We supply small aircraft to private owners, one at a time, and set each machine up at the owner's own field. We need a single-seat electric aircraft that takes off and lands vertically and flies on wings in between. Our owners have a paved yard and a small hangar but no runway. They fly alone over short distances and do their own upkeep with hand tools between our visits.

One failed drive must not end a flight. The pilot must be able to stop all lift at once, and needs a last resort that still works with no electrical power. On the ground, one person must be able to move the aircraft. It will stand outdoors for hours in rain and sun.

| Need | Target or limit |
|---|---|
| Yearly volume | 10 |
| Pilot | 79 kg |
| Empty mass | 488 kg at most |
| Hangar room, also with the cabin open | 9.5 m wide, 6.8 m long, 3.2 m high |
| Cruise | 160 km/h for 80 km |
| Vertical flight in each trip | 3 min, with a fifth of the charge kept |
| Continuous lift power | 120 kW |
| Lift at full power | 1.3 times the take-off weight |
| One failed motor, battery or motor controller | Costs 5 % of the lift at most |
| Flight load | 3.8 g, and 1.5 times that before breaking |
| Landing | 2.67 g |
| Crash, forward | 9 g on the pilot and heavy equipment |
| Charging, in place | 9 h at most from the hangar's 117 V, 16 A DC supply |

The designer's answer:

**Lift that survives a dead motor**

The brief allows 488 kg and a 79 kg pilot, 567 kg together. My parts list is already heavier, at about 593 kg empty, and a second pusher drive that it still needs adds 10 kg, so I size everything for 682 kg, or 6.69 kN.

The 5 % rule settles the layout. Eight rotors of 1.6 m would have the disc area I want, but one failure would cost 12.5 %. The rule needs at least 20 rotors. I take 32 of 800 mm, so one is worth 3.1 %. They sit in pairs at the ends of 16 pods, 1,750 mm apart. Side by side, the pods need a pitch of 875 mm. Eight a side on one wing would need a 7 m half span, and the hangar allows 4.75 m. So there are two wings with four pods a side on each: a canard of 7.06 m and a main wing of 8.62 m, both of 800 mm chord. The rotors' mean station is 3,120 mm behind the nose. I estimate the centre of mass with the pilot 67 mm ahead of that, or 26 mm with the second pusher drive.

Each rotor lifts 6,690 / 32 = 209 N. The ideal power is 209 N x 13.0 m/s = 2.7 kW. At a figure of merit of 0.64 that becomes 4.25 kW, or 9.0 N m at about 4,540 rpm. The bought outrunner is rated for just that 9 N m, with 12 peak, on two sealed ball bearings, with no gearbox.

One central lift battery would have to send over 1,400 A into the wings, and its failure would take all the lift. Instead each motor has its own two 14-cell modules, battery board, control board and inverter in its pod. Twenty-eight cells give 117 V when full, which suits the hangar supply. With 7 % lost in motor and inverter, each pack gives about 44 A, so 3.3 Ah lasts 4.5 min, or 3.6 min with a fifth kept.

The motors lean 7 degrees sideways. At the outermost row, 25.5 N of side thrust on a 2.46 m lever gives 63 N m of yaw, seven times a rotor's own torque. The lean costs under 1 % of lift on the canard, and up to 3 % where it adds to the main wing's 6.3 degree droop. The closest neighbouring discs clear each other by about 64 mm.

**Eighty kilometres from one box**

Cruise has its own three-blade pusher at the tail, so nothing tilts. Its motor gives 80 N m at 3,000 rpm, or 25 kW, and takes 27 kW from the battery. It drives directly through a thrust bearing pair. At 80 % propeller efficiency that is about 450 N of thrust, so the aircraft needs a lift-to-drag ratio of 15. That is hopeful with fixed wheels and bare motors.

The centre battery is 163 Ah at 104 V, 17 kWh and 73 kg. At 260 A it lasts 37.6 min, or 100 km, and 80 km with a fifth kept. A pack of 120 Ah would save 19 kg, but reach only 59 km. It is 320 mm square and 435 mm high, which fills the bay ahead of the canard's front spar and balances the tail.

**A frame cut from sheet and tube**

Carbon shells would save mass, but each needs a mould and hand lay-up. At ten aircraft a year I prefer a frame that carries all the load and thin covers that only shape the air. Eleven flanged bulkheads of 3.04 mm 5052 sheet are laser-cut and bent. Between them run 28.6 mm 6061-T6 tubes, sawn to their mitres and TIG-welded in a jig. The frame's upper and lower tubes stand 430 mm apart at the canard's rear bulkhead but only 175 mm at the seat, under the door. The upper tubes there have 5 mm walls, against 1.6 to 3.2 mm elsewhere.

Decks, bellies and root fairings are thermoformed ASA. Small closed shapes such as the nose, spinner and tail cowl are sintered nylon. The pods need 320 half shells a year, enough for a press form in 0.38 mm aluminium. Both wings share one section, so ribs and most skins are common.

Two rectangular tube spars carry each half wing, the front one with 3.2 mm walls. A 9.53 mm channel inside the main wing's front spar raises that spar's second moment from about 0.61 to 1.43 million mm4. Without it the wing's bending stress would more than double. I estimate 180 MPa at 3.8 g in both wings. Front walls of 2.5 mm would see about 216 MPa in the canard, and 324 MPa at 5.7 g, which is more than the alloy holds. Three 12 mm fitted bolts a side clamp each spar between a bulkhead and a 7075 splice plate, which carries the bending straight across.

A pod hangs from two M8 cross bolts. Its spine is a 50.8 mm square tube with a 1.2 mm wall. At full thrust, 237 N x 0.81 m = 192 N m, which is 50 MPa.

**Controls, cabin and wheels**

The servos turn square bars on the hinge lines, with no horns or rods outside. Hinge moment at cruise speed is about 1.21 kPa x area x chord x 0.01 per degree. An elevon pair at 20 degrees needs 8 N m, and its two servos give 20 rated. The rudder at 25 degrees needs 11 N m from one servo of 10 rated and 18 peak, so full rudder at cruise is for seconds only.

The canopy opens 70 degrees about its front edge. Two 300 N gas springs lift it with 117 N m when shut. Hooks that pull past centre hold it down.

Wheels let one person move the aircraft, which skids would not: at 2 % rolling resistance the push is 603 x 9.81 x 0.02 = 118 N on level paving. The main legs are 42CrMo4 tube, 44.45 x 3.6 mm, with sealed taper rollers at the hubs. The nose wheel castors and the two brakes steer it. It carries 32 % of the weight, 2.14 kN, which is acceptable because the aircraft never rotates for take-off. At 2.67 g its 30 mm leg bends at about 155 MPa.

**Leads, assembly and upkeep**

Lift current never leaves a pod. A ring of 12 V supply, data and stop lines runs through conduits in each half wing, from one flight computer to the other. The orange high-voltage pair runs aft through slots low in the bulkheads, beside the brake hoses. Its leads are 17 mm thick, and I expect them to run at most 38 K above the air. Leads of 12 mm have half the copper and would run at about 75 K. The stop button resets every lift relay through two stop lines. The parachute handle does the same and fires the parachute by a pull cable.

The frame comes first, then equipment, main legs, tail motor, cabin canopy and side panels. The wings are built on the bench and slide in, canard first. The centre battery goes in between the two, because it hides the canard's front root bolts, and it must come out before they can be undone. The rear deck, fin, bellies, wheels and nose follow, then the pods and propeller. Pod covers and most body panels come off with M3 screws, but the front side panels only after the canard, the rear deck after the fin, the front belly after the nose gear, and the tail belly after the hoop that ties the main legs. The price of separate lift batteries is 16 more charging sockets.

**Against the brief**

- Volume of 10: not shown. The forms are simple and the frame needs one welding jig, but the hours for ten have to be added up.
- Pilot of 79 kg: met; he is in the 682 kg above.
- Empty mass: missed, about 593 kg against 488. Aluminium, ASA and the battery for 80 km cost this. There is no cheap cure, and the second pusher drive adds 10 kg. Would the buyer accept about 603 kg, or 682 kg with the pilot, plus what stronger lift motors add?
- Hangar: met at 8.62 x 6.15 m, 2.51 m high shut and about 2.9 m with the cabin open.
- 160 km/h: to be tested, once the drag is worked out. The lift-to-drag ratio must be 6,690 / 450 = 14.9, which allows 450 / 1,210 = 0.37 m2 of drag area. The bare motors alone face the wind with up to 32 x 0.112 x 0.062 = 0.22 m2, and probably need fairings.
- 80 km: to be tested, because it rests on the same drag. 163 Ah x 0.8 / 260 A = 30.1 min, which is 80 km with a fifth kept and nothing over.
- Vertical flight: met, 3.6 min against 3, until a pack fades to 3 / 3.6 = 83 % and must be changed.
- Lift power: met by the motors' rating, 32 x 9 N m x 476 rad/s = 137 kW, for as long as the packs last.
- Lift at full power: missed, about 1.1. The 237 N per rotor is itself to be tested. With 1 % lost to the lean on average, each must give 1.3 x 6,690 N / 32 / 0.99 = 275 N; a faster motor winding has to be worked out, and tested at 9.0 x 275 / 209 = 11.8 N m, close under the peak of 12.
- One failure: to be tested. The rotor itself is 3.1 %, but at full power the loss of an outermost one means easing its opposite too, to stay level, about 6 % in all. So the flight computers must hold a little thrust back, and after a failure allow the other 30 rotors 0.95 x 32 / 30 = 1.013 times normal full thrust, which keeps the loss to 5 %. At 237 N each these give 7.1 kN, which carries the aircraft. With the faster winding it takes about 12.0 N m, the motor's whole peak, so a stronger motor has to be found, and the motor test must cover this too.
- Flight load: to be tested. At 5.7 g the spars see about 270 MPa, with little to spare.
- Landing: to be tested. I estimate 523 MPa in a main leg under hard braking. Welding spoils the steel's temper, so its heat treatment afterwards has to be specified.
- 9 g: to be tested. The battery's shelf is sized for it. Sheet of 3.04 mm would hold a 320 mm cube of 54 kg; this pack tips with 163 / 120 x 435 / 320 = 1.85 times the moment, and 4.76 mm sheet is 2.45 times as strong in bending. The belt anchors and the other mountings still need their sums.
- Charging: missed from empty. The centre battery takes 163 Ah / 16 A = 10.2 h, and the 32 lift packs add 106 Ah, or 6.6 h, on the same supply. Could the hangar give 32 A? With a larger centre socket and lead, (163 + 106) Ah / 32 A = 8.4 h at full current; the slower end of the charge must still be timed.
- Last resort: not shown yet. It is rated for 750 kg against an estimated 682, to be weighed; its opening height from a hover has to be asked of the maker. The aircraft would hang about 34 degrees nose down. A third bridle leg, ahead of the centre of mass, must hold it level, and must pass the cabin where the canopy can still open.
- Rain and sun: to be tested. Rain that enters the pods drains through the keel, but the circuit boards there are bare and need a sealing coat. The batteries' heat in black pods under the sun has to be worked out.

Other weak spots are the single pusher, whose failure does end the flight, with a landing on the rotors within their few minutes, and wing skins that dent easily. The brief rules out the first: a second motor and inverter, about 10 kg, must be able to cruise alone. The centre battery must also be split into two packs, or its failure would stop both.

The model that follows doesn't have the second pusher drive, the split battery, the third bridle leg, the stronger motors with their faster winding, the boards' coating, the main legs' heat treatment or the larger charging socket with its lead yet. I won't release it until these are put right, the open sums are done, the buyer has answered on mass and supply and the parachute's maker on its opening height, and the motor, cruise, flight load, landing, 9 g, and rain and sun tests are passed.

design.py (build123d, millimetres) builds the pieces and their assembly, and ends with product, the parts list, where each made piece names the folder of its shop programs. Its other words: bodies: what moves as one, the first standing still; joins: how the copies of a body hold; joints: a tree, each at 0 in the pose drawn; stops: copies that meet at the end of a range; loops: pins that close a linkage; rolls: how it runs on the floor; cables: drawn only; order: each copy with the way it comes from, and how far; show: about six seconds of the product at work; along: threaded on before the wire is fixed; carries: the load of its use; yearly: how many are made in a year; spec: the ratings, loads, sizes and flows of such a product; drives: what moves each axis; tools: tool points with their payload; balances: it walks, flies, swims or balances. Part 1 of 6:

FILE: design.py
"""TeTra single-seat eVTOL with 32 lift rotors in 16 pods, a canard, a drooped main wing and a tail pusher.

Aircraft datum: x to port, y aft from the nose tip, z up from the floor.
"""

import functools
import math
from bisect import bisect
from collections import defaultdict

from build123d import *


SIDES = (1, -1)  # port, starboard
BOND = 0.1  # glue line
FOOT = (Align.CENTER, Align.CENTER, Align.MIN)
HEAD = (Align.CENTER, Align.CENTER, Align.MAX)

# Fasteners. Nuts have nylon inserts; screws in tapped metal go in with thread locker, which is not listed as a join
CLEAR = {3: 3.4, 4: 4.5, 5: 5.5, 6: 6.6, 8: 8.4}
CAP_HEAD = {3: (5.5, 2.5), 4: (7, 3), 5: (8.5, 4), 6: (10, 5), 8: (13, 6)}  # ISO 4762: head, key
BUTTON_HEAD = {3: (5.7, 1.65, 2), 4: (7.6, 2.2, 2.5), 6: (10.5, 3.3, 4)}  # ISO 7380: head, height, key
LOCK_NUT = {5: (8, 4.7, 6.2), 6: (10, 5.2, 7), 8: (13, 6.8, 9.2), 10: (16, 8.4, 11.4), 16: (24, 14.8, 19.6), 20: (30, 18, 24)}  # ISO 7040: flats, hexagon, height
WASHER = {6: (18, 6.4, 1.6), 10: (20, 10.5, 2), 16: (30, 17, 3)}  # ISO 7089; the M6 is a large one, ISO 7093
PITCH = {3: 0.5, 4: 0.7, 5: 0.8, 6: 1, 8: 1.25, 10: 1.5, 16: 2, 20: 2.5}
RIVET_D, RIVET_HOLE, SMALL_RIVET_D, SMALL_RIVET_HOLE = 4, 4.1, 3.2, 3.3
SLEEVES = {5: (9.525, 2, 9.7), 6: (11.112, 2.3, 11.3), 8: (12.7, 2.2, 12.9), 12: (22.225, (22.225 - 12) / 2, 22.5)}  # diameter, wall, hole: a bolt through a hollow section clamps on its sleeve
STANDOFF, STANDOFF_HOLE = 8, 4.2
SHOULDER_D, SHOULDER_L = 8, 16.2  # ISO 7379, with an M6 thread
INSERT = (4, 3, 4)

# Body in plan: a parallel cabin between two straight tapers
BODY_HALF = 318
CABIN_Y = (2300, 3540)
NOSE_TAPER, NOSE_BLEND = 4.5, 3000
TAIL_TAPER, TAIL_BLEND = 5.5, 4500
SNOUT_Y, SNOUT_R, TIP_R = 700, 2600, 60
TAIL_Y = 5860
# Body in section: y, height of the upright side's edge, height on the centreline, fullness
DECK_ROWS = [(0, 697, 704, 2), (12, 698, 724, 2), (40, 703, 744, 2), (100, 717, 774, 2), (330, 768, 835, 2.1), (700, 848, 925, 2.2), (1150, 948, 1025, 2.3), (1600, 1022, 1112, 2.3), (1880, 1066, 1160, 2.3), (2000, 1085, 1212, 2.3), (2150, 1109, 1310, 2.3), (2400, 1155, 1472, 2.3), (2700, 1216, 1610, 2.3), (3000, 1278, 1686, 2.3), (3300, 1340, 1712, 2.4), (3600, 1410, 1708, 2.5), (4000, 1575, 1690, 2.6), (4350, 1628, 1675, 2.8), (4750, 1622, 1675, 2.8), (5400, 1580, 1675, 2.8), (6100, 1470, 1675, 2.4)]
BELLY_ROWS = [(0, 688, 681, 2), (12, 664, 654, 2), (40, 630, 620, 2), (100, 590, 580, 2), (200, 566, 540, 2), (460, 537, 496, 2), (800, 505, 460, 2.3), (1150, 490, 425, 2.4), (1700, 502, 418, 2.4), (2150, 530, 425, 2.4), (2730, 586, 458, 2.4), (3150, 634, 515, 2.4), (3300, 670, 560, 2.4), (3450, 778, 630, 2.4), (3610, 912, 750, 2.4), (3780, 1036, 905, 2.4), (4050, 1150, 1068, 2.4), (4480, 1250, 1180, 2.4), (5100, 1315, 1250, 2.4), (6100, 1385, 1300, 2.2)]
SHELL_T, FAIRING_T, SNOUT_T = 3.3, 2, 3
PANEL_T, PANEL_GAP, DRAFT = 2, 0.8, 1.2
PANEL_FLOAT = 2.5  # the side panels' screws stand in slots, for the frame's scatter and the plastic's growth in the sun
BATTENS, BATTEN_PITCH, BATTEN_W = [(2505, 755, -103), (3070, 840, -48), (3240, 1005, -47), (3865, 1345, -92)], 76, 16  # first screw and heading of each row of three
SKIRT, SKIRT_LEAN = 28, 2  # decks and bellies reach this far behind the side panels, and end in a bevel
SILL_Z, SILL_TILT = 660, 11.1  # the plane under nose deck and canopy
NOSE_JOINT, CANOPY_JOINT, CANOPY_END, SEAM = 350, 1915, 3488, 4
BELLY_JOINTS = (NOSE_JOINT, 3300, 3920, TAIL_Y - 1)
PANEL_START, PANEL_JOINT, SPLICE_SCREW, SPLICE_Z = 315, 2660, 35, (635, 695, 755)
TAIL_JOINT = 4900
FRONT_SILL = [(PANEL_START, 763), (1140, 945), (2305, 1138)]
DOOR_NOTCH = [FRONT_SILL[-1], (2380, 783), (2940, 783), (3475, 1375)]
REAR_SILL = [DOOR_NOTCH[3], (4080, 1453), (4300, 1398), (4520, 1390), (TAIL_JOINT, 1422), (5300, 1478), (TAIL_Y, 1485)]
FRONT_CHINE = [(PANEL_START, 547), (800, 505), (1150, 490), (1700, 502), (2150, 530), (PANEL_JOINT, 579)]
REAR_CHINE = [FRONT_CHINE[-1], (3270, 655), (3780, 1048), (4050, 1150), (4480, 1250), (TAIL_JOINT, 1296), (TAIL_Y, 1370)]
SILL_LINE, CHINE_LINE = FRONT_SILL + REAR_SILL, FRONT_CHINE + REAR_CHINE[1:]
DECK_RIM = [*((y, SILL_Z + y * math.tan(math.radians(SILL_TILT))) for y in (0, 1500, 3000)), *((y, z - SKIRT) for y, z in REAR_SILL)]
BELLY_RIM = [(y, z + SKIRT) for y, z, *_ in BELLY_ROWS[:5] + CHINE_LINE]
DOOR_T, PANE_T = 3, 2
DOOR_WINDOW = [(2375, 1108, 20), (2425, 848, 20), (2925, 842, 20), (3312, 1278, 14)]
SCREEN_EDGE = [(120, 2020, 1212, 140), (255, 2125, 1212, 160), (298, 2350, 1207, 160), (312, 3300, 1390, 70), (225, 3275, 1580, 240), (100, 3160, 1685, 160)]  # x, y, z, corner radius
BUBBLE_T, BUBBLE_LAP, SCREEN_PITCH = 2.7, 18, 20
ESCAPE, ESCAPE_LAP, ESCAPE_RIM, ESCAPE_T = (205, 3512, 3850), 18, 1646, 1.2  # the parachute's way through the rear deck (half width, front, rear), and its cover
SKIRT_SCREWS = {"Nose deck": (450, 700, 950, 1250, 1550, 1820), "Rear deck": (3600, 3950, 5650, 5810), "Front belly": (450, 800, 2350, 2625, 2695, 2890, 3215), "Step belly": (3380, 3620, 3850), "Tail belly": (3980, 4300, 4750, 4950, 5350, 5780)}

# Wing section: from the trailing edge over the top and round the nose; straights, and (radius, angle)
CHORD, SKIN_T, WEDGE = 800, 0.46, 11.5
WING_TOP = [420, (1080, WEDGE), 1, (600, 10), 1, (130, 28), 1, (17, 104), 1, (110, 25), 1]
WING_CHIN, WRAP_END, LOWER_START = 13, 284, 266
SPARS = {"front": (310, 50.8, 76.2), "rear": (480, 44.45, 44.45)}  # from the leading edge, width, height
SPAR_Z, SPAR_WALLS, SPAR_ROOT = 8, {"front": 3.2, "rear": 1.6}, 3
DOUBLER, DOUBLER_END = (43, 68.5, 9.53), 1620  # a channel inside the main wing's front spar, for 3.8 g and half as much again
ROOT_BOLTS, ROOT_BOLT_D, SHIM_T = (35, 105, 175), 12, 0.76  # fitted bolts in reamed holes; the shims are picked to fill what the welded frame leaves
SPLICES = {"front": (15.88, 70), "rear": (12.7, 60)}  # thickness of the plate, length of its bolts' shoulder
SPLICE_MARGIN = 8  # the main wing's front plate stands this far above and below the spar
WINGS = {"Canard": (1160, 540, 0, 3530), "Wing": (4330, 1536, 6.3, 4323)}  # leading edge, underside at the centreline, droop, half span
POD_FIRST, POD_PITCH = 800, 875
POD_STATIONS = [POD_FIRST + POD_PITCH * k for k in range(4)]
SKIN_BAYS = {"Inner": (335, 1570), "Outer": (1570, WINGS["Canard"][3]), "Tip": (WINGS["Canard"][3], WINGS["Wing"][3])}
RIB_T, THIN_RIB_T, POD_RIB_T, TAB, TAB_RIVET = 2.28, 1.52, 3.04, 24, 16
NOSE_FLANGE, TOP_FLANGE, BOTTOM_FLANGE = (160, 250), 392, 350  # along the chord: the skins are bonded to these
RIB_KINDS = {  # thickness, width of the flanges, and where they end
    "rib": (RIB_T, 20, 564),
    "pod rib": (POD_RIB_T, 0, None),
    "short rib": (THIN_RIB_T, 20, 564),
    "skin rib": (THIN_RIB_T, 32, 615),
}
EDGE_STRIP = (778, 797)  # a wedge between the skins at the trailing edge
RIB_STATIONS = {wing: (340, 710, 1135, 1552, *outer) for wing, outer in (("Canard", (3496,)), ("Wing", (3512, 3920, 4289)))}  # the skins meet on their flanges
RIB_TABS = {"front": (32, (-8, 8)), "rear": (18, (0,))}  # height on the spar, rivets
RIB_HOLES = [(90, 52, 60), (190, 54, 64)]
SHORT_RIB_END, RIB_END = 570, 740
POD_RIB_ENDS = (220, 575)  # a pod rib only bridges the spars; the flanged rib beside it carries the skin
HINGE_RIB = 85  # from a pod's centre to the elevon's bay
ELEVON_STATIONS = [station + POD_PITCH / 2 for station in POD_STATIONS[1:3]]
ELEVON_BAY = POD_PITCH - 2 * HINGE_RIB
ELEVON_SPAN, ELEVON_HINGE, ELEVON_RANGE, NOTCH_START = ELEVON_BAY - 3, 645, 20, 632
WEDGE_APEX = CHORD + (2 * SKIN_T + BOND) / math.tan(math.radians(WEDGE))
ELEVON_R = (WEDGE_APEX - ELEVON_HINGE) * math.tan(math.radians(WEDGE / 2))
ELEVON_Z = ELEVON_R - SKIN_T
TIP_T, LUG_W = 1.52, 50
HARNESS_HOLE, SERVO_LEAD = (397, 42, 40), (555, 18, 14)
CONDUIT, CONDUIT_Y, CONDUIT_ROOT, CONDUIT_GAP = (20, 17), (HARNESS_HOLE[0], 362), 322, 24  # one for each leg of the ring; they stop short of a pod's centre
ROOT_PLUG = (28, 30, 14)  # diameter, length, and its grip on the conduit
# Servos turn square bars that lie in forked end ribs
SERVO, SERVO_NOSE, SERVO_SCREWS = (110, 26, 38), 12, (-22, -38)
BAR, SHORT_BAR, END_RIB_T, PIVOT_T, JOURNAL_D = 7.938, 60, 9.53, 6.35, 16
FORK_SEAT, FORK_SLIT, SERVO_PINCH = 9, 45, (28, 32.5)  # the fork's clamp screw and slit; depths of the servo's bare hub and of its set screw
JOURNAL_FLANGE, BAR_HOLE = (19, 3.4), 20  # the flange is captive between the pivot plate and the flap
SERVO_HATCH, HATCH_LAP = (43, 116), 10  # in the lower skin, beside each elevon's bay
SERVO_HATCH_Y = ELEVON_HINGE + SERVO_NOSE - SERVO[0] / 2
LONG_BAR = POD_PITCH - ELEVON_SPAN + 2 * END_RIB_T
# Root fairings, in the wing's section: nose, crest, keel, tail
FAIRINGS = {"Canard": ((-410, 73), (60, 172), (-60, -28), (990, 0)), "Wing": ((-262, 48), (300, 110), (130, -98), (1100, 8))}
FAIRING_END, FAIRING_DRAFT = 570, 9

POD_Y = 375  # behind the leading edge
POD_TOP, POD_HALF, POD_CAMBER, POD_WALL, POD_STRAIGHT, POD_LEAD = -2, 70, 3, 0.38, 750, 912
POD_SECTION = [(52, 90 - POD_CAMBER), 84, (230, 32), (32, 58 - POD_CAMBER)]  # from the top down one side: shoulder, flank, bilge, keel
POD_ENDS = {  # nose and tail, inside: control rows of a Bezier curve (y, half width, top, bottom), and the rake of the last one
    -1: ([(1005, 55, -5, -215), (1016, 4, -97, -111)], 0),
    1: ([(1045, 42, -13, -237), (1135, 5.5, -16, -163)], 0.2),
}
HATCH, LUG_SLOT, HATCH_R = (722, -176, -46), (189, -7), 25  # half length, bottom, top
COVER_END, COVER_WRAP = 755, (31, 14)  # the wrap: round shoulder and bilge
POD_WINDOW, POD_WINDOW_Z = (56, 40), -102  # over the hub board's lamps
CLEATS, CLEAT_W = {"Nose": (-972, -115), "Tail": (1060, -110)}, 16  # y and z of the screws that tie the half shells together
SPINE, SPINE_WALL, SPINE_TOP, SPINE_END = 50.8, 1.2, -32, 915
MOTOR_Y, MOTOR_Z, MOTOR_CANT = 875, -19, 7
MOTOR_D, MOTOR_H, MOTOR_PCD, ROTOR_PCD = 112, 62, 40, 30
MOTOR_NOTCH = (140, -60)
KEEL_VENT = (150, -268)  # half length, top: downwash and rain that come in round the motors leave here
MOUNT_T, MOUNT_W, MOUNT_BOLT_Y, MOUNT_BOLT_Z = 2.28, 76, 22, -48
SADDLE_HALF = SPINE / 2 + 0.05  # inside of the lugs and mounts that straddle the spine
POD_BOLT_Z = -52
SHEET_T, FORMER_T, FORMER_Y, END_FORMER_Y = 1.52, 6.35, 203, 743
FORMER_BRIDGE, FORMER_SCREW_X, COVER_SCREW_Z = 9, 10, (-70, -128)
CABLE_X, CABLE_Z, CABLE_HOLE = 48, (-70, -128, -152), 16  # holes in the formers
TRAY_Z, TRAY_LIP, TRAY_END = -168, 18, 395
HANGER_Y, HANGER_HALF, HANGER_RIVET_Z = (-360, -165, 165, 360), 22, -50
MODULE, MODULE_Y, MODULE_POLE = (48, 172, 56), (-291, -97, 97, 291), 36
STRAP = (25, 1.2)
PLATE_Y, PLATE_Z, PLATE_RIVETS = (405, 724), (-176, -58), ((430, -70), (700, -70))
BOARD_T = 1.6
BOARDS = {"Control": (100, 84), "Battery": (120, 84), "Hub": (104, 58)}
BOARD_PLACES = {"Control": (460, -130), "Battery": (574, -130), "Hub": (20, -78)}
BOARD_EDGE = 5  # to its screws
SOCKETS = {  # where the leads meet each board
    "Control": {"bus": (-40, 0), "relay": (40, 17), "inverter": (40, -17), "servo": (22, 33)},
    "Battery": {"pack plus": (-48, 22), "pack minus": (-48, -22), "plus": (48, 22), "minus": (48, -22), "relay": (-53, 0), "converter": (52, 0), "charge": (39, 0)},
    "Hub": {"inboard": (-10, 11), "outboard": (6, 11), "fore": (44, 0), "aft": (-44, 0)},
}
INVERTER_PLACE, CONVERTER_PLACE = (686, -130), (460, -130)
ROTOR_ROWS = [(14, 30, 0, 9), (80, 56, 21, 8.5), (160, 70, 17, 7), (250, 58, 12, 5), (340, 38, 8, 3), (400, 14, 7, 1.5)]  # radius, chord, pitch angle, thickness
BLADE_SECTION = [(0.42, -0.15), (0.15, 0.7), (-0.58, -0.3)]
ROTOR_HUB, CLAMP_T = (48, 14), 3.04

# Tail
FIN_Z = (1676, 2450, 2510)  # root, cap joint, top
FIN_NOSE = [(FIN_Z[0], 4310), (1700, 4390), (1730, 4458), (1770, 4518), (1830, 4580), (FIN_Z[2], 5245)]  # z, y of the leading edge
RUDDER_HINGE, RUDDER_END, RUDDER_R, RUDDER_RANGE = 5590, 5812, 16, 25
RUDDER_Z = (1680, 2446)
FIN_END, FIN_CAP_END = RUDDER_HINGE - 12, 5855
FIN_HALF = (42, 23)  # half thickness at root and cap
PUSHER_Z, PUSHER_Y, LENGTH = 1420, 6025, 6150
PUSHER_ROWS = [(40, 28, 50, 26), (95, 46, 52, 22), (170, 72, 50, 14), (260, 82, 42, 11), (360, 74, 34, 8), (460, 56, 27, 5), (525, 36, 24, 3.5), (550, 14, 23, 2)]  # 1500 of pitch, for 160 km/h at 3000 rpm
PUSHER_POSE, PUSHER_HUB, PUSHER_PCD, CRUSH_T = 95, (110, 40), 75, 6.35  # six M8 on a 75 circle, the Rotax propeller flange
PUSHER_MOTOR, SPINNER_R, COWL_END = (188, 85), 74, 5995
SPINNER_SPACER = (8, 6.2, 8)  # takes the clamp of the screw off the nylon
COWL_VENT, TAIL_INLET = (42, 1602, 1648), (5400, 150, 60)  # cooling air comes in under the inverter and passes the motor
COWL_SCREWS = [(side * x, z) for side in SIDES for x, z in ((35, 1590), (62, 1330))]
POST, POST_WALL, FIN_WALL = 25.4, 1.6, 3.2  # square tube of the floor rails and the fin posts
FIN_RIBS = {"Lower": 1712, "Middle": 1975, "Upper": FIN_Z[1] - SHEET_T}
FIN_FLANGE, FIN_FLANGES = 18, {"Lower": (4750, 5000, 5250, 5430), "Middle": (4950, 5200, 5430), "Upper": (5330, 5450)}  # width, and middles along the chord
FIN_FLANGE_L, FIN_LINER_LAP = 56, 40
FIN_LINERS = {"Lower": (1720, 1970), "Middle": (1982, 2210), "Upper": (2212, 2440)}  # inside the leading edge, which both skins are bonded to

# Landing gear
GEAR_Y, TRACK, NOSE_WHEEL_Y, RAKE = 4070, 1640, 935, 12
WHEELS = {"Main": (220, 130, 103), "Nose": (165, 126, 76)}  # radius, width, radius of the bead seat
HUB, BEARINGS = 80, {"Main": (25, 47, 15), "Nose": (20, 42, 12)}  # taper roller 32005, ball 6004
LEG_D, LEG_WALL, LEG_POINT, LEG_SPLAY, LEG_TOP, LEG_BEND = 44.45, 3.6, (273, 1128), 22.7, 1530, 140  # the elbow is as tight as chromoly tube bends
HOOP_D, HOOP_WALL, HOOP_POINT, HOOP_SPLAY, HOOP_Z, HOOP_BEND = 31.75, 4, (536, 332), 28.4, (245, 1030), 130
HOOP_BOLT_Z, KEEL_BOLT_X, KEEL_HALF, SLEEVE_Z, SLEEVE_D = (270, 320), 65, 87, (661, 773), 34.925
FOOT_T, SADDLE, SADDLE_Z, SADDLE_BOLT = 6.35, (88, 28.575, 19.05), (1235, 1490), 33
LEG_PAD, LEG_PAD_DROP, LEG_BOLT_PITCH = (40, 62, 6.35), 50, 26  # two cross bolts below the upper saddle take the leg's thrust
STAY_PLATE = (96, 46, 7.94)  # behind the upper saddle
DISC_D, DISC_T, DISC_PCD, AXLE_COLLAR = 160, 4.76, 66, 12
CALIPER_Z, CALIPER_SCREWS = (-68, -28), ((72, -20), (72, 20))
FORK_T, FORK_W, FORK_HALF, FORK_TOP, FORK_R = 7.94, 50, 76, 185, 64
HEAD_TUBE, HEAD_TUBE_D, HEAD_TUBE_BORE, SWIVEL_BUSH, GUSSET_T = (330, 530), 41.275, 32.275, (30, 34, 26, 42, 2), 4.76
DISC_SPRING, DISC_SPRING_FITTED = (40, 20.4, 1), 1.7  # DIN 2093 C 40, 2.3 high when free: it presses the bushes with 850 N against shimmy
THRUST_WASHER = (42, 20.4, 3.04)

# Frame: flanged bulkheads with tubes welded between them
FRAME_T, FRAME_FLANGE, FRAME_SCREW = 3.04, 22, 18
FRAMES = {  # front face, the way its flanges point, heights of the side panel's screws, windows (half width, bottom, top)
    "Nose gear": (1090, -1, (765, 845), [(130, 740, 920)]),
    "Canard front": (WINGS["Canard"][0] + SPARS["front"][0] - SPARS["front"][1] / 2 - SHIM_T - FRAME_T, -1, (770, 900), [(110, 475, 515), (165, 690, 980)]),
    "Canard rear": (WINGS["Canard"][0] + SPARS["rear"][0] + SPARS["rear"][1] / 2 + SHIM_T, 1, (730, 930), [(110, 475, 515), (85, 660, 990)]),
    "Panel": (2250, -1, (640, 760, 880, 1000), [(110, 500, 540), (215, 630, 1010)]),
    "Seat": (2950, -1, (670, 740), [(110, 535, 575)]),
    "Cabin": (3500, 1, (915, 1045, 1175, 1305), [(110, 730, 770)]),
    "Main gear": (GEAR_Y + SADDLE[1], 1, (1230, 1370), [(76, 1220, 1260), (60, 1300, 1430)]),
    "Wing front": (WINGS["Wing"][0] + SPARS["front"][0] - SPARS["front"][1] / 2 - SHIM_T - FRAME_T, -1, (1330,), [(76, 1275, 1315), (112, 1345, 1480)]),
    "Wing rear": (WINGS["Wing"][0] + SPARS["rear"][0] + SPARS["rear"][1] / 2 + SHIM_T, 1, (1352,), [(76, 1290, 1330), (112, 1355, 1440)]),
    "Fin": (5545, 1, (1415,), [(55, 1306, 1346)]),
    "Tail": (TAIL_Y - FRAME_T, -1, (1428,), [(20, 1400, 1440), COWL_VENT]),
}
GROMMETS = {"Wide": ("Canard rear", "Panel", "Seat", "Cabin"), "Middle": ("Main gear", "Wing front", "Wing rear"), "Narrow": ("Fin",)}  # in the first window, where the cables pass
SPAR_FRAMES = {(wing, spar): f"{wing} {spar}" for wing in WINGS for spar in SPARS}
TUBE_D, TUBE_INSET, KEEL_NODE = 28.575, 45, 120
TUBE_WALL, THICK_TUBES = 1.6, {"Foot bay": 2.5, "Door bay upper": 5, "Door bay": 3.2, "Seat bay upper": 5, "Seat bay": 3.2, "Gear bay": 2.5, "Root bay": 2.5, "Wing bay": 2}
CHORDS = [(520, 890), (520, 950), (520, 950), (520, 750), (575, 750), (860, 1290), (1150, 1400), (1290, 1450), (1315, 1460), (1375, 1560), (1385, 1520)]  # heights of the lower and upper tubes at each bulkhead
RISING, FALLING = (("lower", 1), ("upper", 1)), (("upper", 1), ("lower", 1))  # the chord, and its side, beside which a diagonal starts and ends
BOTTOM, TOP = (("lower", 1), ("lower", -1)), (("upper", -1), ("upper", 1))
TRUSS = {  # bay by bay from the nose: a diagonal lies in each side, a brace crosses the bottom or the top
    "Battery bay": {"diagonal": RISING},
    "Canard bay": {},
    "Foot bay": {"diagonal": RISING, "bottom brace": BOTTOM},
    "Door bay": {"bottom brace": BOTTOM[::-1]},
    "Seat bay": {},
    "Gear bay": {"diagonal": FALLING, "bottom brace": BOTTOM},
    "Root bay": {"diagonal": RISING, "bottom brace": BOTTOM[::-1], "top brace": TOP},
    "Wing bay": {},
    "Boom": {"diagonal": RISING, "top brace": TOP[::-1]},
    "Tail bay": {},
}
WELD_GAP = 5  # between two tubes on a bulkhead
NODE_GUSSET = [(0, -4), (90, -4), (90, 66), (45, 90), (0, 60)]  # along the chord, and toward the diagonal that it ties to it
WEB_T, PARACHUTE_SHELF_T = 1.21, 2.28
WEBS = {  # shear webs, stitch-welded between two chords where a bay is too shallow or too short for a diagonal
    "Canard bay": ("side", "bottom", "top"),
    "Door bay": ("side",),
    "Seat bay": ("side", "bottom"),
    "Gear bay": ("top",),
    "Wing bay": ("side", "cheek", "top"),
    "Tail bay": ("side",),
}
WEB_CHORDS = {"side": RISING, "cheek": RISING, "bottom": BOTTOM, "top": TOP[::-1]}
WEB_WINDOW, SEAT_WEB_START = (100, 170), 345  # for cables and the spanner; the web behind the seat starts this far along its chords
BRIDLE_X, BRIDLE_T, BRIDLE_DEEP, BRIDLE_EYE = 190, 9.53, 44, (1618, 13)  # posts behind the cabin's bulkhead; height and bore of their eyes
BRIDLE_STAY_X = BRIDLE_X + BRIDLE_T + TUBE_D / 2
STAYS = {  # x and z of each end: tubes that leave the sides, to back the gear's fittings, the display and the bridle's posts
    "Battery bay": {"lower stay": ((24, 497), (178, 520))},
    "Foot bay": {"upper stay": ((244, 992), (273, 1035))},
    "Gear bay": {"upper stay": ((BRIDLE_STAY_X, 1578), (BRIDLE_STAY_X, 1424))},
    "Root bay": {"lower stay": ((228, SADDLE_Z[0]), (188, 1330)), "upper stay": ((122, SADDLE_Z[1]), (172, 1484))},
}
FIN_POSTS = {"Front": (FRAMES["Wing rear"][0] + FRAME_T + POST / 2, 1990, (1490, 1630)), "Rear": (FRAMES["Fin"][0] - POST / 2, FIN_Z[1] - SHEET_T, (1505, 1595))}  # y, top, bolts
RUDDER_SHELF, RUDDER_BRACKET_Z, BRACKET_T = 1668, 1653, 3.04
TAIL_UNITS_Z = 1412

# Cockpit
FLOOR_Z, RAIL_X, FLOOR_HALF, FLOOR_Y = 615, 130, 215, (1845, 2235)
SEAT_T, SEAT_FRONT, SEAT_TOP, SEAT_RAKE, SEAT_TAB = 2.28, 2262, 1380, 68, 70
SEAT_HEEL = FRAMES["Cabin"][0] - (SEAT_TOP - FLOOR_Z) / math.tan(math.radians(SEAT_RAKE))
SEAT_RIVET_Y, STICK_Y, PEDAL_X, PEDAL_Y = (2300, 2495, 2690), 2790, 75, 1990
CUSHIONS = {"Seat cushion": (360, 400, 70), "Back cushion": (360, 650, 50), "Headrest": (220, 130, 50)}
CUSHION_Y, CUSHION_UP, HEADREST_Z = 2920, 415, 1535
BELT, BELT_X, BELT_ANCHOR_Z, BELT_BEAM = (45, 2), 90, 1432, (25.4, 19.05)
LAP_ANCHOR, LAP_ANGLE, LAP_REACH, BELT_LUG_T = (3170, 647), 45, 82, 6.35  # the lap belt pulls down and aft on the hips
BELT_FITTING = (58, 32, 3)  # width, from the bolt to the slot, thickness
CROSS_HALF, CROSS_Y, CROSS_RIVET_X = 245, FRAMES["Seat"][0] + FRAME_T + POST / 2, 195  # the tube under the seat
PANEL_TOP, DISPLAY_Z, INLET_PLACE, SHELF_Z, SHELF_HALF, SHELF_T = 1230, 1120, (175, 1120), 545, 171, 4.76
CONSOLE_X, CONSOLE_FRONT, CONSOLE_KNOB, CONSOLE_BOX = (217, 306), 2750, (240, 2905), (245, 2810)  # beside each thigh
LEVER_HUB, LEVER_RANGE, GUARD_T = (18, 14, 28), 50, 1.5  # the hub: radius, width, height of its axis
PARACHUTE_AT = 245  # along its shelf
UNITS = {  # bought cases: size, thread and pattern of the holes in the base
    "Lift inverter": ((62, 66, 28), 4, [(-20, 0), (20, 0)]),
    "Converter": ((76, 56, 22), 4, [(-28, 0), (28, 0)]),
    "Centre battery": ((320, 320, 435), 6, [(i * 110, j * 140) for i in (-1, 0, 1) for j in SIDES]),  # sized for the cruise, it fills the bay ahead of the canard's spar
    "Avionics unit": ((190, 140, 70), 4, [(i * 80, j * 55) for i in SIDES for j in SIDES]),
    "Telemetry unit": ((130, 70, 40), 4, [(-50, 0), (50, 0)]),
    "Logic converter": ((130, 70, 40), 4, [(-50, 0), (50, 0)]),
    "Charge socket": ((36, 50, 80), 4, [(-12, 0), (12, 0)]),
    "Switch box": ((56, 100, 45), 4, [(0, -38), (0, 38)]),
    "Lever base": ((56, 100, 40), 4, [(0, -38), (0, 38)]),
    "Logic battery": ((150, 70, 90), 4, [(-60, 0), (60, 0)]),
    "Parachute": ((360, 270, 280), 6, [(i * 162, j * 105) for i in SIDES for j in SIDES]),
    "Display": ((260, 160, 35), 4, [(i * 110, j * 60) for i in SIDES for j in SIDES]),
    "Pusher inverter": ((150, 110, 80), 4, [(i * 63, j * 42) for i in SIDES for j in SIDES]),
    "Stick base": ((90, 90, 130), 4, [(i * 32, j * 32) for i in SIDES for j in SIDES]),
    "Brake cylinder": ((50, 120, 60), 6, [(0, -40), (0, 40)]),
}
AVIONICS_Z, LOGIC_X, LOGIC_Z = 1005, 150, 1135
CABIN_UNITS = [*((unit, side * x, z) for unit, x, z in (("Avionics unit", 105, AVIONICS_Z), ("Logic battery", LOGIC_X, LOGIC_Z)) for side in SIDES), ("Logic converter", 0, LOGIC_Z), ("Telemetry unit", 0, 1500)]  # behind the cabin's bulkhead

# Canopy, in the plane of its sill
CANOPY_PIVOT, CANOPY_RANGE = (1868, 100), 70
BOW, BOW_WALL, BOW_R, BOW_Y, BOW_Z = 19.05, 3.2, 140, (2195, 3535), 10.5
BOW_X = BODY_HALF - SHELL_T - BOW / 2 - 0.5
HINGE_X, ARM_T, ARM_KNEE, ARM_TAIL, ARM_BUSH = 120, 9.53, 30, (180, 110, 28), (8, 12, 12, 16, 2)  # the tail: heading, length, width
STRUT_REACH, STRUT_FOOT, STRUT = 200, (1825, 832), (485, 200, 242)  # length, stroke, tube
STRUT_EYE, STRUT_SPACER, STRUT_PAD = 10, (14, 8.2, 6), 12.7
LATCH_PLACE, HOOK_W, HOOK_T, HOOK_DEEP, HOOK_PLAY = (3345, 1278), 11, 3.04, 19, 0.8
KEEPER, REST_X, REST_T = (-2, -28), 304.2, 7.94  # the keeper stands past centre, so that the canopy's lift holds the hook shut


# ---------------------------------------------------------------- drawing aids


def sin(degrees):
    return math.sin(math.radians(degrees))


def cos(degrees):
    return math.cos(math.radians(degrees))


def tan(degrees):
    return math.tan(math.radians(degrees))


def straight(rows, at):
    """The value at a station of a line through the rows."""
    k = min(max(bisect([row[0] for row in rows], at), 1), len(rows) - 1)
    (a, p), (b, q) = rows[k - 1][:2], rows[k][:2]
    return p + (q - p) * (at - a) / (b - a)


def faired(rows, at):
    """The values at a station of smooth curves that pass through the rows and never overshoot them."""
    k = min(max(bisect([row[0] for row in rows], at), 1), len(rows) - 1) - 1
    step = rows[k + 1][0] - rows[k][0]
    t, values = (at - rows[k][0]) / step, []
    for column in range(1, len(rows[0])):
        rates = [(rows[i + 1][column] - rows[i][column]) / (rows[i + 1][0] - rows[i][0]) for i in (max(k - 1, 0), k, min(k + 1, len(rows) - 2))]
        p, q = (2 * a * b / (a + b) if a * b > 0 else 0 for a, b in zip(rates, rates[1:]))
        values.append((1 + 2 * t) * (1 - t) ** 2 * rows[k][column] + t * (1 - t) ** 2 * step * p + t * t * (3 - 2 * t) * rows[k + 1][column] + t * t * (t - 1) * step * q)
    return values


def spaced(first, last, step):
    count = max(round(abs(last - first) / step), 1)
    return [first + (last - first) * k / count for k in range(count + 1)]


def course(start, heading, legs, offset=0.0):
    """Edges of a run of straights (length) and arcs (radius, angle; positive to the left), moved to the left by offset."""
    at, edges = Vector(*start), []
    for leg in legs:
        left = Vector(-sin(heading), cos(heading))
        if isinstance(leg, tuple):
            radius = math.copysign(*leg)
            centre = at + left * radius
            spokes = [Vector(sin(heading + leg[1] * k / 2), -cos(heading + leg[1] * k / 2)) for k in range(3)]
            edges.append(Edge.make_three_point_arc(*(centre + spoke * (radius - offset) for spoke in spokes)))
            at, heading = centre + spokes[2] * radius, heading + leg[1]
        else:
            end = at + Vector(cos(heading), sin(heading)) * leg
            edges.append(Edge.make_line(at + left * offset, end + left * offset))
            at = end
    return edges


def closed(edges, *corners):
    """The face inside a run of edges, closed by straight lines through the corners."""
    points = [edges[-1] @ 1, *map(Vector, corners), edges[0] @ 0]
    face = Face(Wire([*edges, *(Edge.make_line(a, b) for a, b in zip(points, points[1:]))]))
    return face if face.normal_at().Z >= 0 else -face


def strip(start, heading, legs, thickness):
    """The section of a bent sheet whose right-hand face follows the course."""
    right, left = course(start, heading, legs), course(start, heading, legs, thickness)
    return Face(Wire([*right, *left, Edge.make_line(right[0] @ 0, left[0] @ 0), Edge.make_line(right[-1] @ 1, left[-1] @ 1)]))


def outline(corners, radius=0):
    """A polygon with rounded corners: (u, v), or (u, v, a radius of its own)."""
    points, ends, edges = [Vector(*corner[:2]) for corner in corners], [], []
    for k, point in enumerate(points):
        r = corners[k][2] if len(corners[k]) > 2 else radius
        back, ahead = (points[k - 1] - point).normalized(), (points[(k + 1) % len(points)] - point).normalized()
        half = back.get_angle(ahead) / 2
        ends.append((point + back * (r / tan(half)), point + ahead * (r / tan(half))) if half < 89.9 else (point, point))
        if r and half < 89.9:
            edges.append(Edge.make_three_point_arc(ends[-1][0], point + (back + ahead).normalized() * (r / sin(half) - r), ends[-1][1]))
    face = Face(Wire(edges + [Edge.make_line(ends[k - 1][1], ends[k][0]) for k in range(len(ends))]))
    return face if face.normal_at().Z > 0 else -face


def block(x, y, z):
    return Solid.make_box(abs(x[1] - x[0]), abs(y[1] - y[0]), abs(z[1] - z[0]), Plane((min(x), min(y), min(z))))


def seat(at, out, along=None):
    """Where a screw's head or a unit's foot bears; out points away from the work."""
    return Plane(at, x_dir=along, z_dir=out).location


def drill(seats, diameter, depth, frame=Location()):
    """Holes from the seats into the part in hand, which lies at frame."""
    with Locations(*(frame.inverse() * place * Pos(0, 0, 1) for place in seats)):
        Cylinder(diameter / 2, depth + 1, align=HEAD, mode=Mode.SUBTRACT)


def bend_radius(thickness):
    """Outside radius of a bend on the brake."""
    return round(1.3 * thickness, 1) + thickness


def run_through(corners, left, right=None):
    """Start, heading and legs of a course along the corners, with one radius in its left turns and another in its right turns."""
    ways = [Vector(*b) - Vector(*a) for a, b in zip(corners, corners[1:])]
    headings, legs = [math.degrees(math.atan2(way.Y, way.X)) for way in ways], [ways[0].length]
    for way, before, after in zip(ways[1:], headings, headings[1:]):
        turn = (after - before + 180) % 360 - 180
        radius = left if turn > 0 else right or left
        legs[-1] -= radius * tan(abs(turn) / 2)
        legs += [(radius, turn), way.length - radius * tan(abs(turn) / 2)]
    return corners[0], headings[0], legs


def folded(corners, thickness):
    return strip(*run_through(corners, bend_radius(thickness), bend_radius(thickness) - thickness), thickness)


def flange(a, b, length, thickness, angle=90, radius=None):
    """Bends a flange up off the edge a to b of a sheet that lies on z = 0 and to the left of that edge."""
    along = Vector(*b) - Vector(*a)
    out = along.normalized().cross(Vector(0, 0, 1))
    section = Plane(Vector(*a), x_dir=out, z_dir=-along) * strip((0, 0), 0, [(radius or bend_radius(thickness), angle), length], thickness)
    extrude(section, along.length, dir=along.normalized())


def tab(a, b, height, thickness, radius=None):
    """A square flange whose outer face stands on the line a to b, between two reliefs."""
    a, b, radius = Vector(*a), Vector(*b), radius or bend_radius(thickness)
    along = (b - a).normalized()
    inward = Vector(-along.Y, along.X)
    root, deep, relief = inward * radius, inward * (radius + thickness), along * 3
    notch = (a - relief - inward, b + relief - inward, b + relief + deep, b + deep, b + root, a + root, a + deep, a - relief + deep)
    extrude(outline([(p.X, p.Y, r) for p, r in zip(notch, (0, 0, 1, 1, 0, 0, 1, 1))]), thickness, mode=Mode.SUBTRACT)
    flange(a + root, b + root, height - radius, thickness, radius=radius)


def plate(corners, thickness, holes=(), radius=0):
    """A flat piece on z = 0; holes are (u, v, diameter)."""
    with BuildPart() as flat:
        extrude(outline(corners, radius), thickness)
        pierce(holes, thickness)
    return flat.part


def pierce(holes, thickness):
    for diameter in sorted({hole[2] for hole in holes}):
        drill([Pos(u, v, thickness) for u, v, size in holes if size == diameter], diameter, thickness)


def span(u, v):
    """Corners of the rectangle between two values of u and two of v."""
    return [(u[0], v[0]), (u[1], v[0]), (u[1], v[1]), (u[0], v[1])]


def oblong(a, b, width):
    """The face of a bar with round ends about a and b."""
    way = Vector(*b) - Vector(*a)
    heading = math.degrees(math.atan2(way.Y, way.X))
    return Face(Wire(course(tuple(Vector(*a) + Vector(sin(heading), -cos(heading)) * width / 2), heading, [way.length, (width / 2, 180)] * 2)))


def box_section(width, height, wall):
    return Face(outline(grid(width, height), wall + 0.5).outer_wire(), [outline(grid(width - 2 * wall, height - 2 * wall), 0.5).outer_wire()])


def tube_section(diameter, wall):
    return Face(Wire.make_circle(diameter / 2), [Wire.make_circle(diameter / 2 - wall)])


def bent(section, start, heading, legs):
    sweep(Plane(start, x_dir=(0, 0, 1), z_dir=(cos(heading), sin(heading), 0)) * section, Wire(course(start, heading, legs)))


def turned(profile):
    """A round piece about z, from the corners (radius, z) of its half section."""
    with BuildPart() as piece:
        revolve(Plane.XZ * outline(profile), Axis.Z)
    return piece.part


def ring(outer, bore, length):
    with BuildPart() as piece:
        with BuildSketch():
            Circle(outer / 2)
            Circle(bore / 2, mode=Mode.SUBTRACT)
        extrude(amount=length)
    return piece.part


def grid(width, height):
    return [(i * width / 2, j * height / 2) for i, j in ((-1, -1), (1, -1), (1, 1), (-1, 1))]


def circle_of(diameter, count, first=45):
    return [(diameter / 2 * cos(first + 360 * k / count), diameter / 2 * sin(first + 360 * k / count)) for k in range(count)]


def curve(points, tangents=None):
    """A spline at even steps, so that the sections of a loft match."""
    return Edge.make_spline(points, tangents, parameters=list(range(len(points))), scale=False)


def inset(sections, depth, around=False):
    """Plane sections (lists of points) of a surface that lies depth inside the given one, measured square to it."""
    result = []
    for i, points in enumerate(sections):
        count, middle = len(points), sum(points, Vector()) / len(points)
        axis = sum(((a - middle).cross(b - middle) for a, b in zip(points, points[1:])), Vector()).normalized()
        row = []
        for j, point in enumerate(points):
            before, after = (j - 1, (j + 1) % count) if around else (max(j - 1, 0), min(j + 1, count - 1))
            inward = axis.cross(points[after] - points[before]).normalized()
            run = sections[min(i + 1, len(sections) - 1)][j] - sections[max(i - 1, 0)][j]
            row.append(point + inward * depth * math.hypot(1, run.dot(inward) / run.dot(axis)))
        result.append(row)
    return result


# ---------------------------------------------------------------- standard parts and bought cases


def hexagon(flats, z=0):
    return Pos(0, 0, z) * outline(circle_of(flats / cos(30), 6, 0))


def make_cap_screw(d, length):
    head, key = CAP_HEAD[d]
    with BuildPart() as screw:
        Cylinder(head / 2, d, align=FOOT)
        Cylinder(d / 2, length, align=HEAD)
        extrude(hexagon(key, d), -d / 2, mode=Mode.SUBTRACT)
    return screw.part


def make_button_screw(d, length):
    head, height, key = BUTTON_HEAD[d]
    with BuildPart() as screw:
        add(turned([(0, -length), (d / 2, -length), (d / 2, 0), (head / 2, 0), (head / 2, 0.25 * height), (0.22 * head, height), (0, height)]))
        extrude(hexagon(key, height), -0.6 * height, mode=Mode.SUBTRACT)
    return screw.part


def make_set_screw(d, length):
    with BuildPart() as screw:
        Cylinder(d / 2, length, align=HEAD)
        extrude(hexagon(d / 2), -d / 2, mode=Mode.SUBTRACT)
    return screw.part


def make_tapping_screw():
    return turned([(0, -13), (2.1, -13), (2.1, 0), (4, 0), (4, 2), (2.5, 3), (0, 3)])


def shoulder_screw(d, length, size, tail, head, height, key):
    """ISO 7379; the shoulder ends on z = 0."""
    with BuildPart() as screw:
        add(turned([(0, -tail), (size / 2, -tail), (size / 2, 0), (d / 2 - 0.01, 0), (d / 2 - 0.01, length), (head / 2, length), (head / 2, length + height), (0, length + height)]))
        extrude(hexagon(key, length + height), -0.6 * height, mode=Mode.SUBTRACT)
    return screw.part


def make_shoulder_screw():
    return shoulder_screw(SHOULDER_D, SHOULDER_L, 6, 11, 13, 5.5, 4)


def make_root_bolt(spar):
    return shoulder_screw(ROOT_BOLT_D, SPLICES[spar][1], 10, 16, 18, 8, 6)


def make_lock_nut(d):
    flats, hexagon_height, height = LOCK_NUT[d]
    with BuildPart() as nut:
        extrude(hexagon(flats), hexagon_height)
        Cylinder(0.45 * flats, height, align=FOOT)
        Hole(d / 2)
    return nut.part


def make_washer(d):
    return ring(*WASHER[d])


def make_rivet(d, grip):
    """A blind rivet as set."""
    return turned([(0, d / 3), (d, d / 3), (d, 0), (d / 2, 0), (d / 2, -grip), (0.68 * d, -grip), (0.68 * d, -grip - d), (0, -grip - d)])


def make_sleeve(bolt, length):
    """Its origin lies midway."""
    diameter, wall, _ = SLEEVES[bolt]
    return turned(span((diameter / 2 - wall, diameter / 2), (-length / 2, length / 2)))


def make_standoff():
    return ring(STANDOFF_HOLE, 3, STANDOFF)


def make_insert():
    outer, bore, length = INSERT
    return turned(span((bore / 2, outer / 2), (-length, 0)))


def flanged_bush(bore, outer, length, collar, thickness):
    """The flange stands on z = 0."""
    return turned([(bore / 2 + 0.02, thickness - length), (outer / 2, thickness - length), (outer / 2, 0), (collar / 2, 0), (collar / 2, thickness), (bore / 2 + 0.02, thickness)])


def make_case(name):
    """A bought unit that stands on z = 0; those that make heat have fins."""
    (width, height, depth), thread, holes = UNITS[name]
    with BuildPart() as case:
        extrude(outline(grid(width, height), min(width, height) / 12), depth)
        if "verter" in name:
            with Locations((0, 0, depth)), GridLocations(0, height / 8, 1, 7):
                Box(0.5 * width, height / 14, depth / 4, align=HEAD, mode=Mode.SUBTRACT)
        else:
            chamfer(case.edges().group_by(Axis.Z)[-1], 2)
        if name == "Charge socket":  # its screw cap
            Cylinder(14, depth + 8, align=FOOT)
        if name == "Switch box":  # the switches' guards
            with Locations((0, 0, depth)), GridLocations(0, 28, 1, 3):
                Box(40, 17, 14, align=FOOT)
        drill([seat((u, v, 0), (0, 0, -1)) for u, v in holes], thread, 2.5 * thread)
    return case.part


# ---------------------------------------------------------------- body skin

SILL = Plane((0, 0, SILL_Z), x_dir=(1, 0, 0), z_dir=(0, -sin(SILL_TILT), cos(SILL_TILT)))


def taper(run, radius, angle):
    """How far a side has come in, along an arc that leads into a straight taper."""
    arc = min(max(run, 0), radius * sin(angle))
    return radius - math.sqrt(radius**2 - arc**2) + max(run - arc, 0) * tan(angle)


def half_width(y):
    tip = 2 * TIP_R / 3
    if y < tip:
        return half_width(tip) * math.sqrt(max(y, 0.01) * (2 * TIP_R - y) / (tip * (2 * TIP_R - tip)))
    if y < SNOUT_Y:
        return half_width(SNOUT_Y) - SNOUT_R * cos(NOSE_TAPER) + math.sqrt(SNOUT_R**2 - (SNOUT_Y - y + SNOUT_R * sin(NOSE_TAPER)) ** 2)
    return BODY_HALF - taper(CABIN_Y[0] - y, NOSE_BLEND, NOSE_TAPER) - taper(y - CABIN_Y[1], TAIL_BLEND, TAIL_TAPER)


def side_seat(side, y, z, out=PANEL_GAP + PANEL_T):
    """A place on the body's upright side, out from the decks' surface."""
    normal = Vector(side, half_width(y - 0.5) - half_width(y + 0.5), 0).normalized()
    return seat(Vector(side * half_width(y), y, z) + normal * out, normal, (0, 0, 1))


def shoulder(rows, y):
    """Half width where the deck's or belly's side ends: the side leans in by its draft from the rim."""
    rim = faired(DECK_RIM, y)[0] if rows is DECK_ROWS else straight(BELLY_RIM, y)
    return half_width(y) - abs(faired(rows, y)[0] - rim) * tan(DRAFT)


def swell(rows, point):
    """1 on the deck or belly, less inside it."""
    edge, middle, full = faired(rows, point.Y)
    return ((abs(point.X) / shoulder(rows, point.Y)) ** full + abs((point.Z - edge) / (middle - edge)) ** full) ** (1 / full)


def crown(rows, y, depth=0.0):
    """Points across the deck or belly at y, from port to starboard, depth under its surface."""
    edge, middle, full = faired(rows, y)
    points = []
    for angle in range(0, 181, 15):
        reach = (abs(cos(angle)) ** full + abs(sin(angle)) ** full) ** (-1 / full)
        point = Vector(shoulder(rows, y) * reach * cos(angle), y, edge + (middle - edge) * reach * sin(angle))
        rise = Vector(*(swell(rows, point + step) - swell(rows, point - step) for step in (Vector(0.1, 0, 0), Vector(0, 0.1, 0), Vector(0, 0, 0.1))))
        across = Vector(rise.X, 0, rise.Z)
        points.append(point - across * (depth * rise.length / across.length**2))
    return points


def arch(points, up):
    pace, lean = (points[1] - points[0]).length, Vector(-tan(DRAFT), 0, 0)
    return curve(points, [(lean + up) * pace, (lean - up) * pace])


def hull(rows, first, last, base, depths, frame):
    """The deck or belly with upright sides that run on to the level base of frame: the wall between two depths, or all that lies inside one."""
    up = frame.to_local_coords(frame.origin + Vector(0, 0, 1 if rows is DECK_ROWS else -1))
    sections = []
    for y in spaced(first, last, min(100, (last - first) / 12)):
        edges, feet = [], []
        for depth in depths:
            points = [frame.to_local_coords(point) for point in crown(rows, y, depth)]
            feet.append([point + (up - Vector(side * tan(DRAFT), 0, 0)) * ((base - point.Z) / up.Z) for side, point in zip(SIDES, (points[0], points[-1]))])
            edges += [Edge.make_line(feet[-1][0], points[0]), arch(points, up), Edge.make_line(points[-1], feet[-1][1])]
        sections.append(Wire(edges + [Edge.make_line(*pair) for pair in (feet if len(feet) == 1 else zip(*feet))]))
    form = Solid.make_loft(sections)
    return form if form.volume > 0 else Solid(form.wrapped.Reversed())


def slant_cut(side, way, corners, pitch=0, lean=1):
    """A cut made aslant from above (way 1) or below, round corners (point on the port side, radius): its plane, outline and side."""
    plane = Plane((0, 0, 0), x_dir=(0, cos(pitch), sin(pitch)), z_dir=(side * lean, -way * sin(pitch), way * cos(pitch)))
    flat = [plane.to_local_coords(Vector(side * point.X, point.Y, point.Z)) for point, _ in corners]
    return plane, outline([(p.X, p.Y, radius) for p, (_, radius) in zip(flat, corners)]), side


def skirt_cuts(line, first, last, way, slot=()):
    """Trims both skirts a lap beyond a side panel's edge."""
    edge = [(y, straight(line, y) - way * SKIRT) for y in sorted({first - 60, last + 60, *(y for y, _ in line[1:-1] if first - 40 < y < last + 40)})]
    corners = [(Vector(half_width(y), y, z), 10) for y, z in sorted([*edge, *slot], key=lambda corner: corner[0])]
    pitch = round(math.degrees(math.atan2(edge[-1][1] - edge[0][1] + way * SKIRT_LEAN * (half_width(last) - half_width(first)), last - first)))
    corners += [(Vector(BODY_HALF, y, 1000 - 900 * way), 10) for y in (last + 60, first - 60)]
    return [slant_cut(side, way, corners, pitch, SKIRT_LEAN) for side in SIDES]


def skirt_seats(name):
    line, way = (SILL_LINE, 1) if "deck" in name else (CHINE_LINE, -1)
    return [side_seat(side, y, straight(line, y) - way * SKIRT / 2) for side in SIDES for y in SKIRT_SCREWS[name]]

@functools.cache
def shell_plan(name):
    """A formed shell: rows, frame, its ends and rim level in that frame, depth under the skin line, wall, and the cuts that trim it."""
    if name == "Nose deck":
        return DECK_ROWS, SILL, (NOSE_JOINT + 20, CANOPY_JOINT - 3), 0, 0, SHELL_T, []
    if name == "Bubble":
        reach = [SILL.to_local_coords(Vector(x, y, z)) for x, y, z, _ in SCREEN_EDGE]
        return DECK_ROWS, SILL, (round(reach[0].Y - BUBBLE_LAP), round(max(p.Y for p in reach) + BUBBLE_LAP)), round(min(p.Z for p in reach) - BUBBLE_LAP), SHELL_T + 2 * BOND, BUBBLE_T, []
    if name == "Canopy shell":
        screen = [(Vector(x, y, z), radius) for x, y, z, radius in SCREEN_EDGE]
        screen += [(screen[k][0] + Vector(-1, -sin(SCREEN_PITCH), cos(SCREEN_PITCH)) * 300, 10) for k in (-1, 0)]
        end = [(Vector(0, y, z), 10) for y, z in ((CANOPY_END, 800), (CANOPY_END + 200, 800), (CANOPY_END + 200, 1900), (CANOPY_END, 1900))]
        last = round(SILL.to_local_coords(Vector(0, CANOPY_END, faired(DECK_ROWS, CANOPY_END)[1])).Y) + 1
        return DECK_ROWS, SILL, (CANOPY_JOINT + SEAM, last), 0, 0, SHELL_T, [slant_cut(side, 1, *cut) for cut in ((end, 0), (screen, SCREEN_PITCH)) for side in SIDES]
    if name == "Parachute cover":
        return DECK_ROWS, Plane.XY, (ESCAPE[1] - ESCAPE_LAP, ESCAPE[2] + ESCAPE_LAP), ESCAPE_RIM, -ESCAPE_T - BOND, ESCAPE_T, []
    if name == "Rear deck":
        ends = (CANOPY_END + SEAM, BELLY_JOINTS[-1])
        fore, aft, low = FRAMES["Wing front"][0] - 8, FRAMES["Wing rear"][0] + 6, lambda y: straight(REAR_SILL, y) - SKIRT
        high = WINGS["Wing"][1] + SPARS["front"][2] - 4
        above = Plane.XY.rotated((0, 0, 90))
        posts = [(above, outline([(y + u, v) for u, v in grid(POST + 8, POST + 8)], 6), 0) for y, _, _ in FIN_POSTS.values()]
        shaft = (above, outline([(RUDDER_HINGE + u, v) for u, v in grid(20, 20)], 8), 0)
        escape = (above, outline(span(ESCAPE[1:], (-ESCAPE[0], ESCAPE[0])), 12), 0)
        return DECK_ROWS, Plane.XY, ends, REAR_SILL[0][1] - SKIRT - 1, 0, SHELL_T, [*posts, shaft, escape, *skirt_cuts(REAR_SILL, *ends, 1, [(fore, low(fore)), (fore + 1, high), (aft - 1, high - 20), (aft, low(aft))])]
    k = ("Front belly", "Step belly", "Tail belly").index(name)
    ends, cuts, below = (BELLY_JOINTS[k] + 1, BELLY_JOINTS[k + 1]), [], Plane((0, 0, 0), x_dir=(0, 1, 0), z_dir=(0, 0, -1))
    if name == "Front belly":
        cuts = [(below, outline([(NOSE_WHEEL_Y + 60 + u, v) for u, v in grid(70, 62)], 28), 0)]
    if name == "Tail belly":
        cuts = [slant_cut(side, -1, [(Vector(x, GEAR_Y + fore * (LEG_D / 2 + 10), z), 16) for x, z, fore in ((245, 1100, -1), (245, 1100, 1), (330, 1230, 1), (330, 1230, -1))]) for side in SIDES]
        cuts.append((below, outline([(FOOT_Y + FOOT_T / 2 + u, v) for u, v in grid(16, 2 * KEEL_HALF + 14)], 7), 0))
        inlet = Plane((0, TAIL_INLET[0], faired(BELLY_ROWS, TAIL_INLET[0])[1]), x_dir=(0, cos(10), sin(10)), z_dir=(0, sin(10), -cos(10)))
        cuts.append((inlet, outline(grid(*TAIL_INLET[1:]), 20), 0))
    return BELLY_ROWS, Plane.XY, ends, round(straight(CHINE_LINE, ends[1]) + SKIRT + 1), 0, SHELL_T, cuts + skirt_cuts(CHINE_LINE, *ends, -1)


@functools.cache
def shell_form(name, tool=False):
    """A formed shell, or the tool inside it, running on past its trim."""
    rows, frame, (first, last), rim, depth, wall, _ = shell_plan(name)
    if frame is SILL:
        first, last = (CANOPY_JOINT - 140, CANOPY_END + 140) if first > CANOPY_JOINT else (first - 40, last)
    base = 25 if rows is BELLY_ROWS else -25 - rim * (frame is SILL) - 300 * (name == "Parachute cover")
    return hull(rows, first - 30, last + 30, base, [depth + wall] if tool else [depth, depth + wall], Plane(shell_place(name)))


def shell_place(name):
    """A shell's origin lies amidships on the level of its rim."""
    _, frame, ends, rim, *_ = shell_plan(name)
    return frame.location * Pos(0, sum(ends) / 2, rim)


def shell_box(name, margin=0):
    rows, _, (first, last), *_ = shell_plan(name)
    half, way = (last - first) / 2 + margin, 1 if rows is DECK_ROWS else -1
    return block((-400, 400), (-half, half), (-0.6 * way * margin, 900 * way))


@functools.cache
def shell_blank(name):
    with BuildPart() as blank:
        add(shell_form(name))
        add(shell_box(name), mode=Mode.INTERSECT)
    return blank.part


def formed_shell(name):
    with BuildPart() as shell:
        add(shell_blank(name))
        for plane, face, side in shell_plan(name)[-1]:
            scrap = Solid.extrude(plane.offset(-2000) * face, plane.z_dir * 4000)
            if side:
                scrap = scrap.split(Plane((0, 0, 0), z_dir=(side, 0, 0)))
            add(shell_place(name).inverse() * scrap, mode=Mode.SUBTRACT)
        if name in SKIRT_SCREWS:
            drill(skirt_seats(name), INSERT[0], 12, shell_place(name))
    return shell.part


def make_nose_deck():
    return formed_shell("Nose deck")


def make_canopy_shell():
    return formed_shell("Canopy shell")


def make_bubble():
    return formed_shell("Bubble")


def make_rear_deck():
    return formed_shell("Rear deck")


def make_parachute_cover():
    return formed_shell("Parachute cover")


def make_front_belly():
    return formed_shell("Front belly")


def make_step_belly():
    return formed_shell("Step belly")


def make_tail_belly():
    return formed_shell("Tail belly")


def body_ring(y, depth=0.0):
    top, bottom = crown(DECK_ROWS, y, depth), crown(BELLY_ROWS, y, depth)[::-1]
    return Wire([arch(top, Vector(0, 0, 1)), Edge.make_line(top[-1], bottom[0]), arch(bottom, Vector(0, 0, -1)), Edge.make_line(bottom[-1], top[0])])


@functools.cache
def snout():
    stations = (1, 4, 10, 20, 35, 55, *spaced(80, 410, 30))
    with BuildPart() as cone:
        add(Solid.make_loft([body_ring(y) for y in stations]))
        add(block((-400, 400), (0, stations[-1] - 10), (0, 1000)), mode=Mode.INTERSECT)
        add(Solid.make_loft([body_ring(y, SNOUT_T) for y in stations[3:]]), mode=Mode.SUBTRACT)
    return cone.part


SNOUT_SPLIT = Plane((0, 0, 693), z_dir=(0, 693 - FRONT_SILL[0][1], PANEL_START))
CHIN_SEATS = [side_seat(side, (PANEL_START + NOSE_JOINT) / 2, z) for side in SIDES for z in (590, 720)]


def make_nose_cap():
    with BuildPart() as cap:
        add(snout())
        split(bisect_by=SNOUT_SPLIT, keep=Keep.TOP)
        split(bisect_by=Plane(SILL.from_local_coords((0, NOSE_JOINT + 19, 0)), z_dir=SILL.y_dir), keep=Keep.BOTTOM)
    return cap.part


def make_chin():
    with BuildPart() as chin:
        add(snout())
        split(bisect_by=SNOUT_SPLIT, keep=Keep.BOTTOM)
        split(bisect_by=Plane.XZ.offset(-NOSE_JOINT), keep=Keep.TOP)
        drill(CHIN_SEATS, INSERT[0], 12)
    return chin.part


def side_panel(side, corners):
    """A black side panel: an outline in side view, on a sheet that follows the body's plan."""
    lead = 8.5
    y = SNOUT_Y - SNOUT_R * (sin(NOSE_TAPER + lead) - sin(NOSE_TAPER))
    legs = [(SNOUT_R, -lead), (CABIN_Y[0] - NOSE_BLEND * sin(NOSE_TAPER) - SNOUT_Y) / cos(NOSE_TAPER), (NOSE_BLEND, -NOSE_TAPER), CABIN_Y[1] - CABIN_Y[0], (TAIL_BLEND, -TAIL_TAPER), 2000]
    plan = strip((y, half_width(y) + PANEL_GAP), NOSE_TAPER + lead, legs, PANEL_T)
    stations = [corner[0] for corner in corners]
    with BuildPart() as panel:
        extrude(Plane((0, 0, 0), x_dir=(0, 1, 0), z_dir=(0, 0, -side)) * plan, 2000, dir=(0, 0, 1))
        extrude(Plane.YZ * outline(corners), 400, dir=(side, 0, 0), mode=Mode.INTERSECT)
        with Locations(*(place for place in panel_seats() if place.position.X * side > 0 and min(stations) < place.position.Y < max(stations))):
            add(Solid.extrude(Pos(0, 0, 1) * oblong((0, -PANEL_FLOAT), (0, PANEL_FLOAT), CLEAR[3]), (0, 0, -5)), mode=Mode.SUBTRACT)
        if min(stations) < PANEL_JOINT:  # the canard's spars and harness pass here
            fore, aft, z = FRAMES["Canard front"][0], FRAMES["Canard rear"][0] + 3, WINGS["Canard"][1] + SPAR_Z
            extrude(Plane.YZ * outline([(fore, z - 4), (aft, z - 4), (aft, z + 80), (fore, z + 80)], 5), 400, dir=(side, 0, 0), mode=Mode.SUBTRACT)
    return panel.part


def batten_places(side):
    """The middles of the battens that stiffen a side panel, on its outer face; u runs along the row of screws."""
    return [side_seat(side, y + BATTEN_PITCH * cos(heading), z + BATTEN_PITCH * sin(heading)) * Rot(0, 0, side * (heading - 90)) for y, z, heading in BATTENS]


def batten_seats(side):
    return [side_seat(side, y + k * BATTEN_PITCH * cos(heading), z + k * BATTEN_PITCH * sin(heading)) for y, z, heading in BATTENS for k in range(3)]


def make_panel_batten():
    return plate(grid(2 * BATTEN_PITCH + BATTEN_W, BATTEN_W), FRAME_T, [(k * BATTEN_PITCH, 0, 3) for k in (-1, 0, 1)], 6)


def panel_seats():
    return [*CHIN_SEATS, *batten_seats(1), *batten_seats(-1), *(side_seat(side, y, z) for side in SIDES for y, z in SPLICE_HOLES), *(place for name in SKIRT_SCREWS for place in skirt_seats(name)), *(place for name in FRAMES for place in flange_seats(name))]


FRONT_PANEL = [*FRONT_SILL[:2], DOOR_NOTCH[0], (*DOOR_NOTCH[1], 25), (PANEL_JOINT, DOOR_NOTCH[1][1]), *FRONT_CHINE[::-1]]
REAR_PANEL = [(PANEL_JOINT + 0.5, DOOR_NOTCH[1][1]), (*DOOR_NOTCH[2], 25), *REAR_SILL[:5], REAR_CHINE[5], *((*corner, 150) for corner in REAR_CHINE[4:0:-1]), (PANEL_JOINT + 0.5, REAR_CHINE[0][1])]
TAIL_PANEL = [(max(y, TAIL_JOINT + 0.5), z) for y, z in (*REAR_SILL[4:], *REAR_CHINE[:4:-1])]
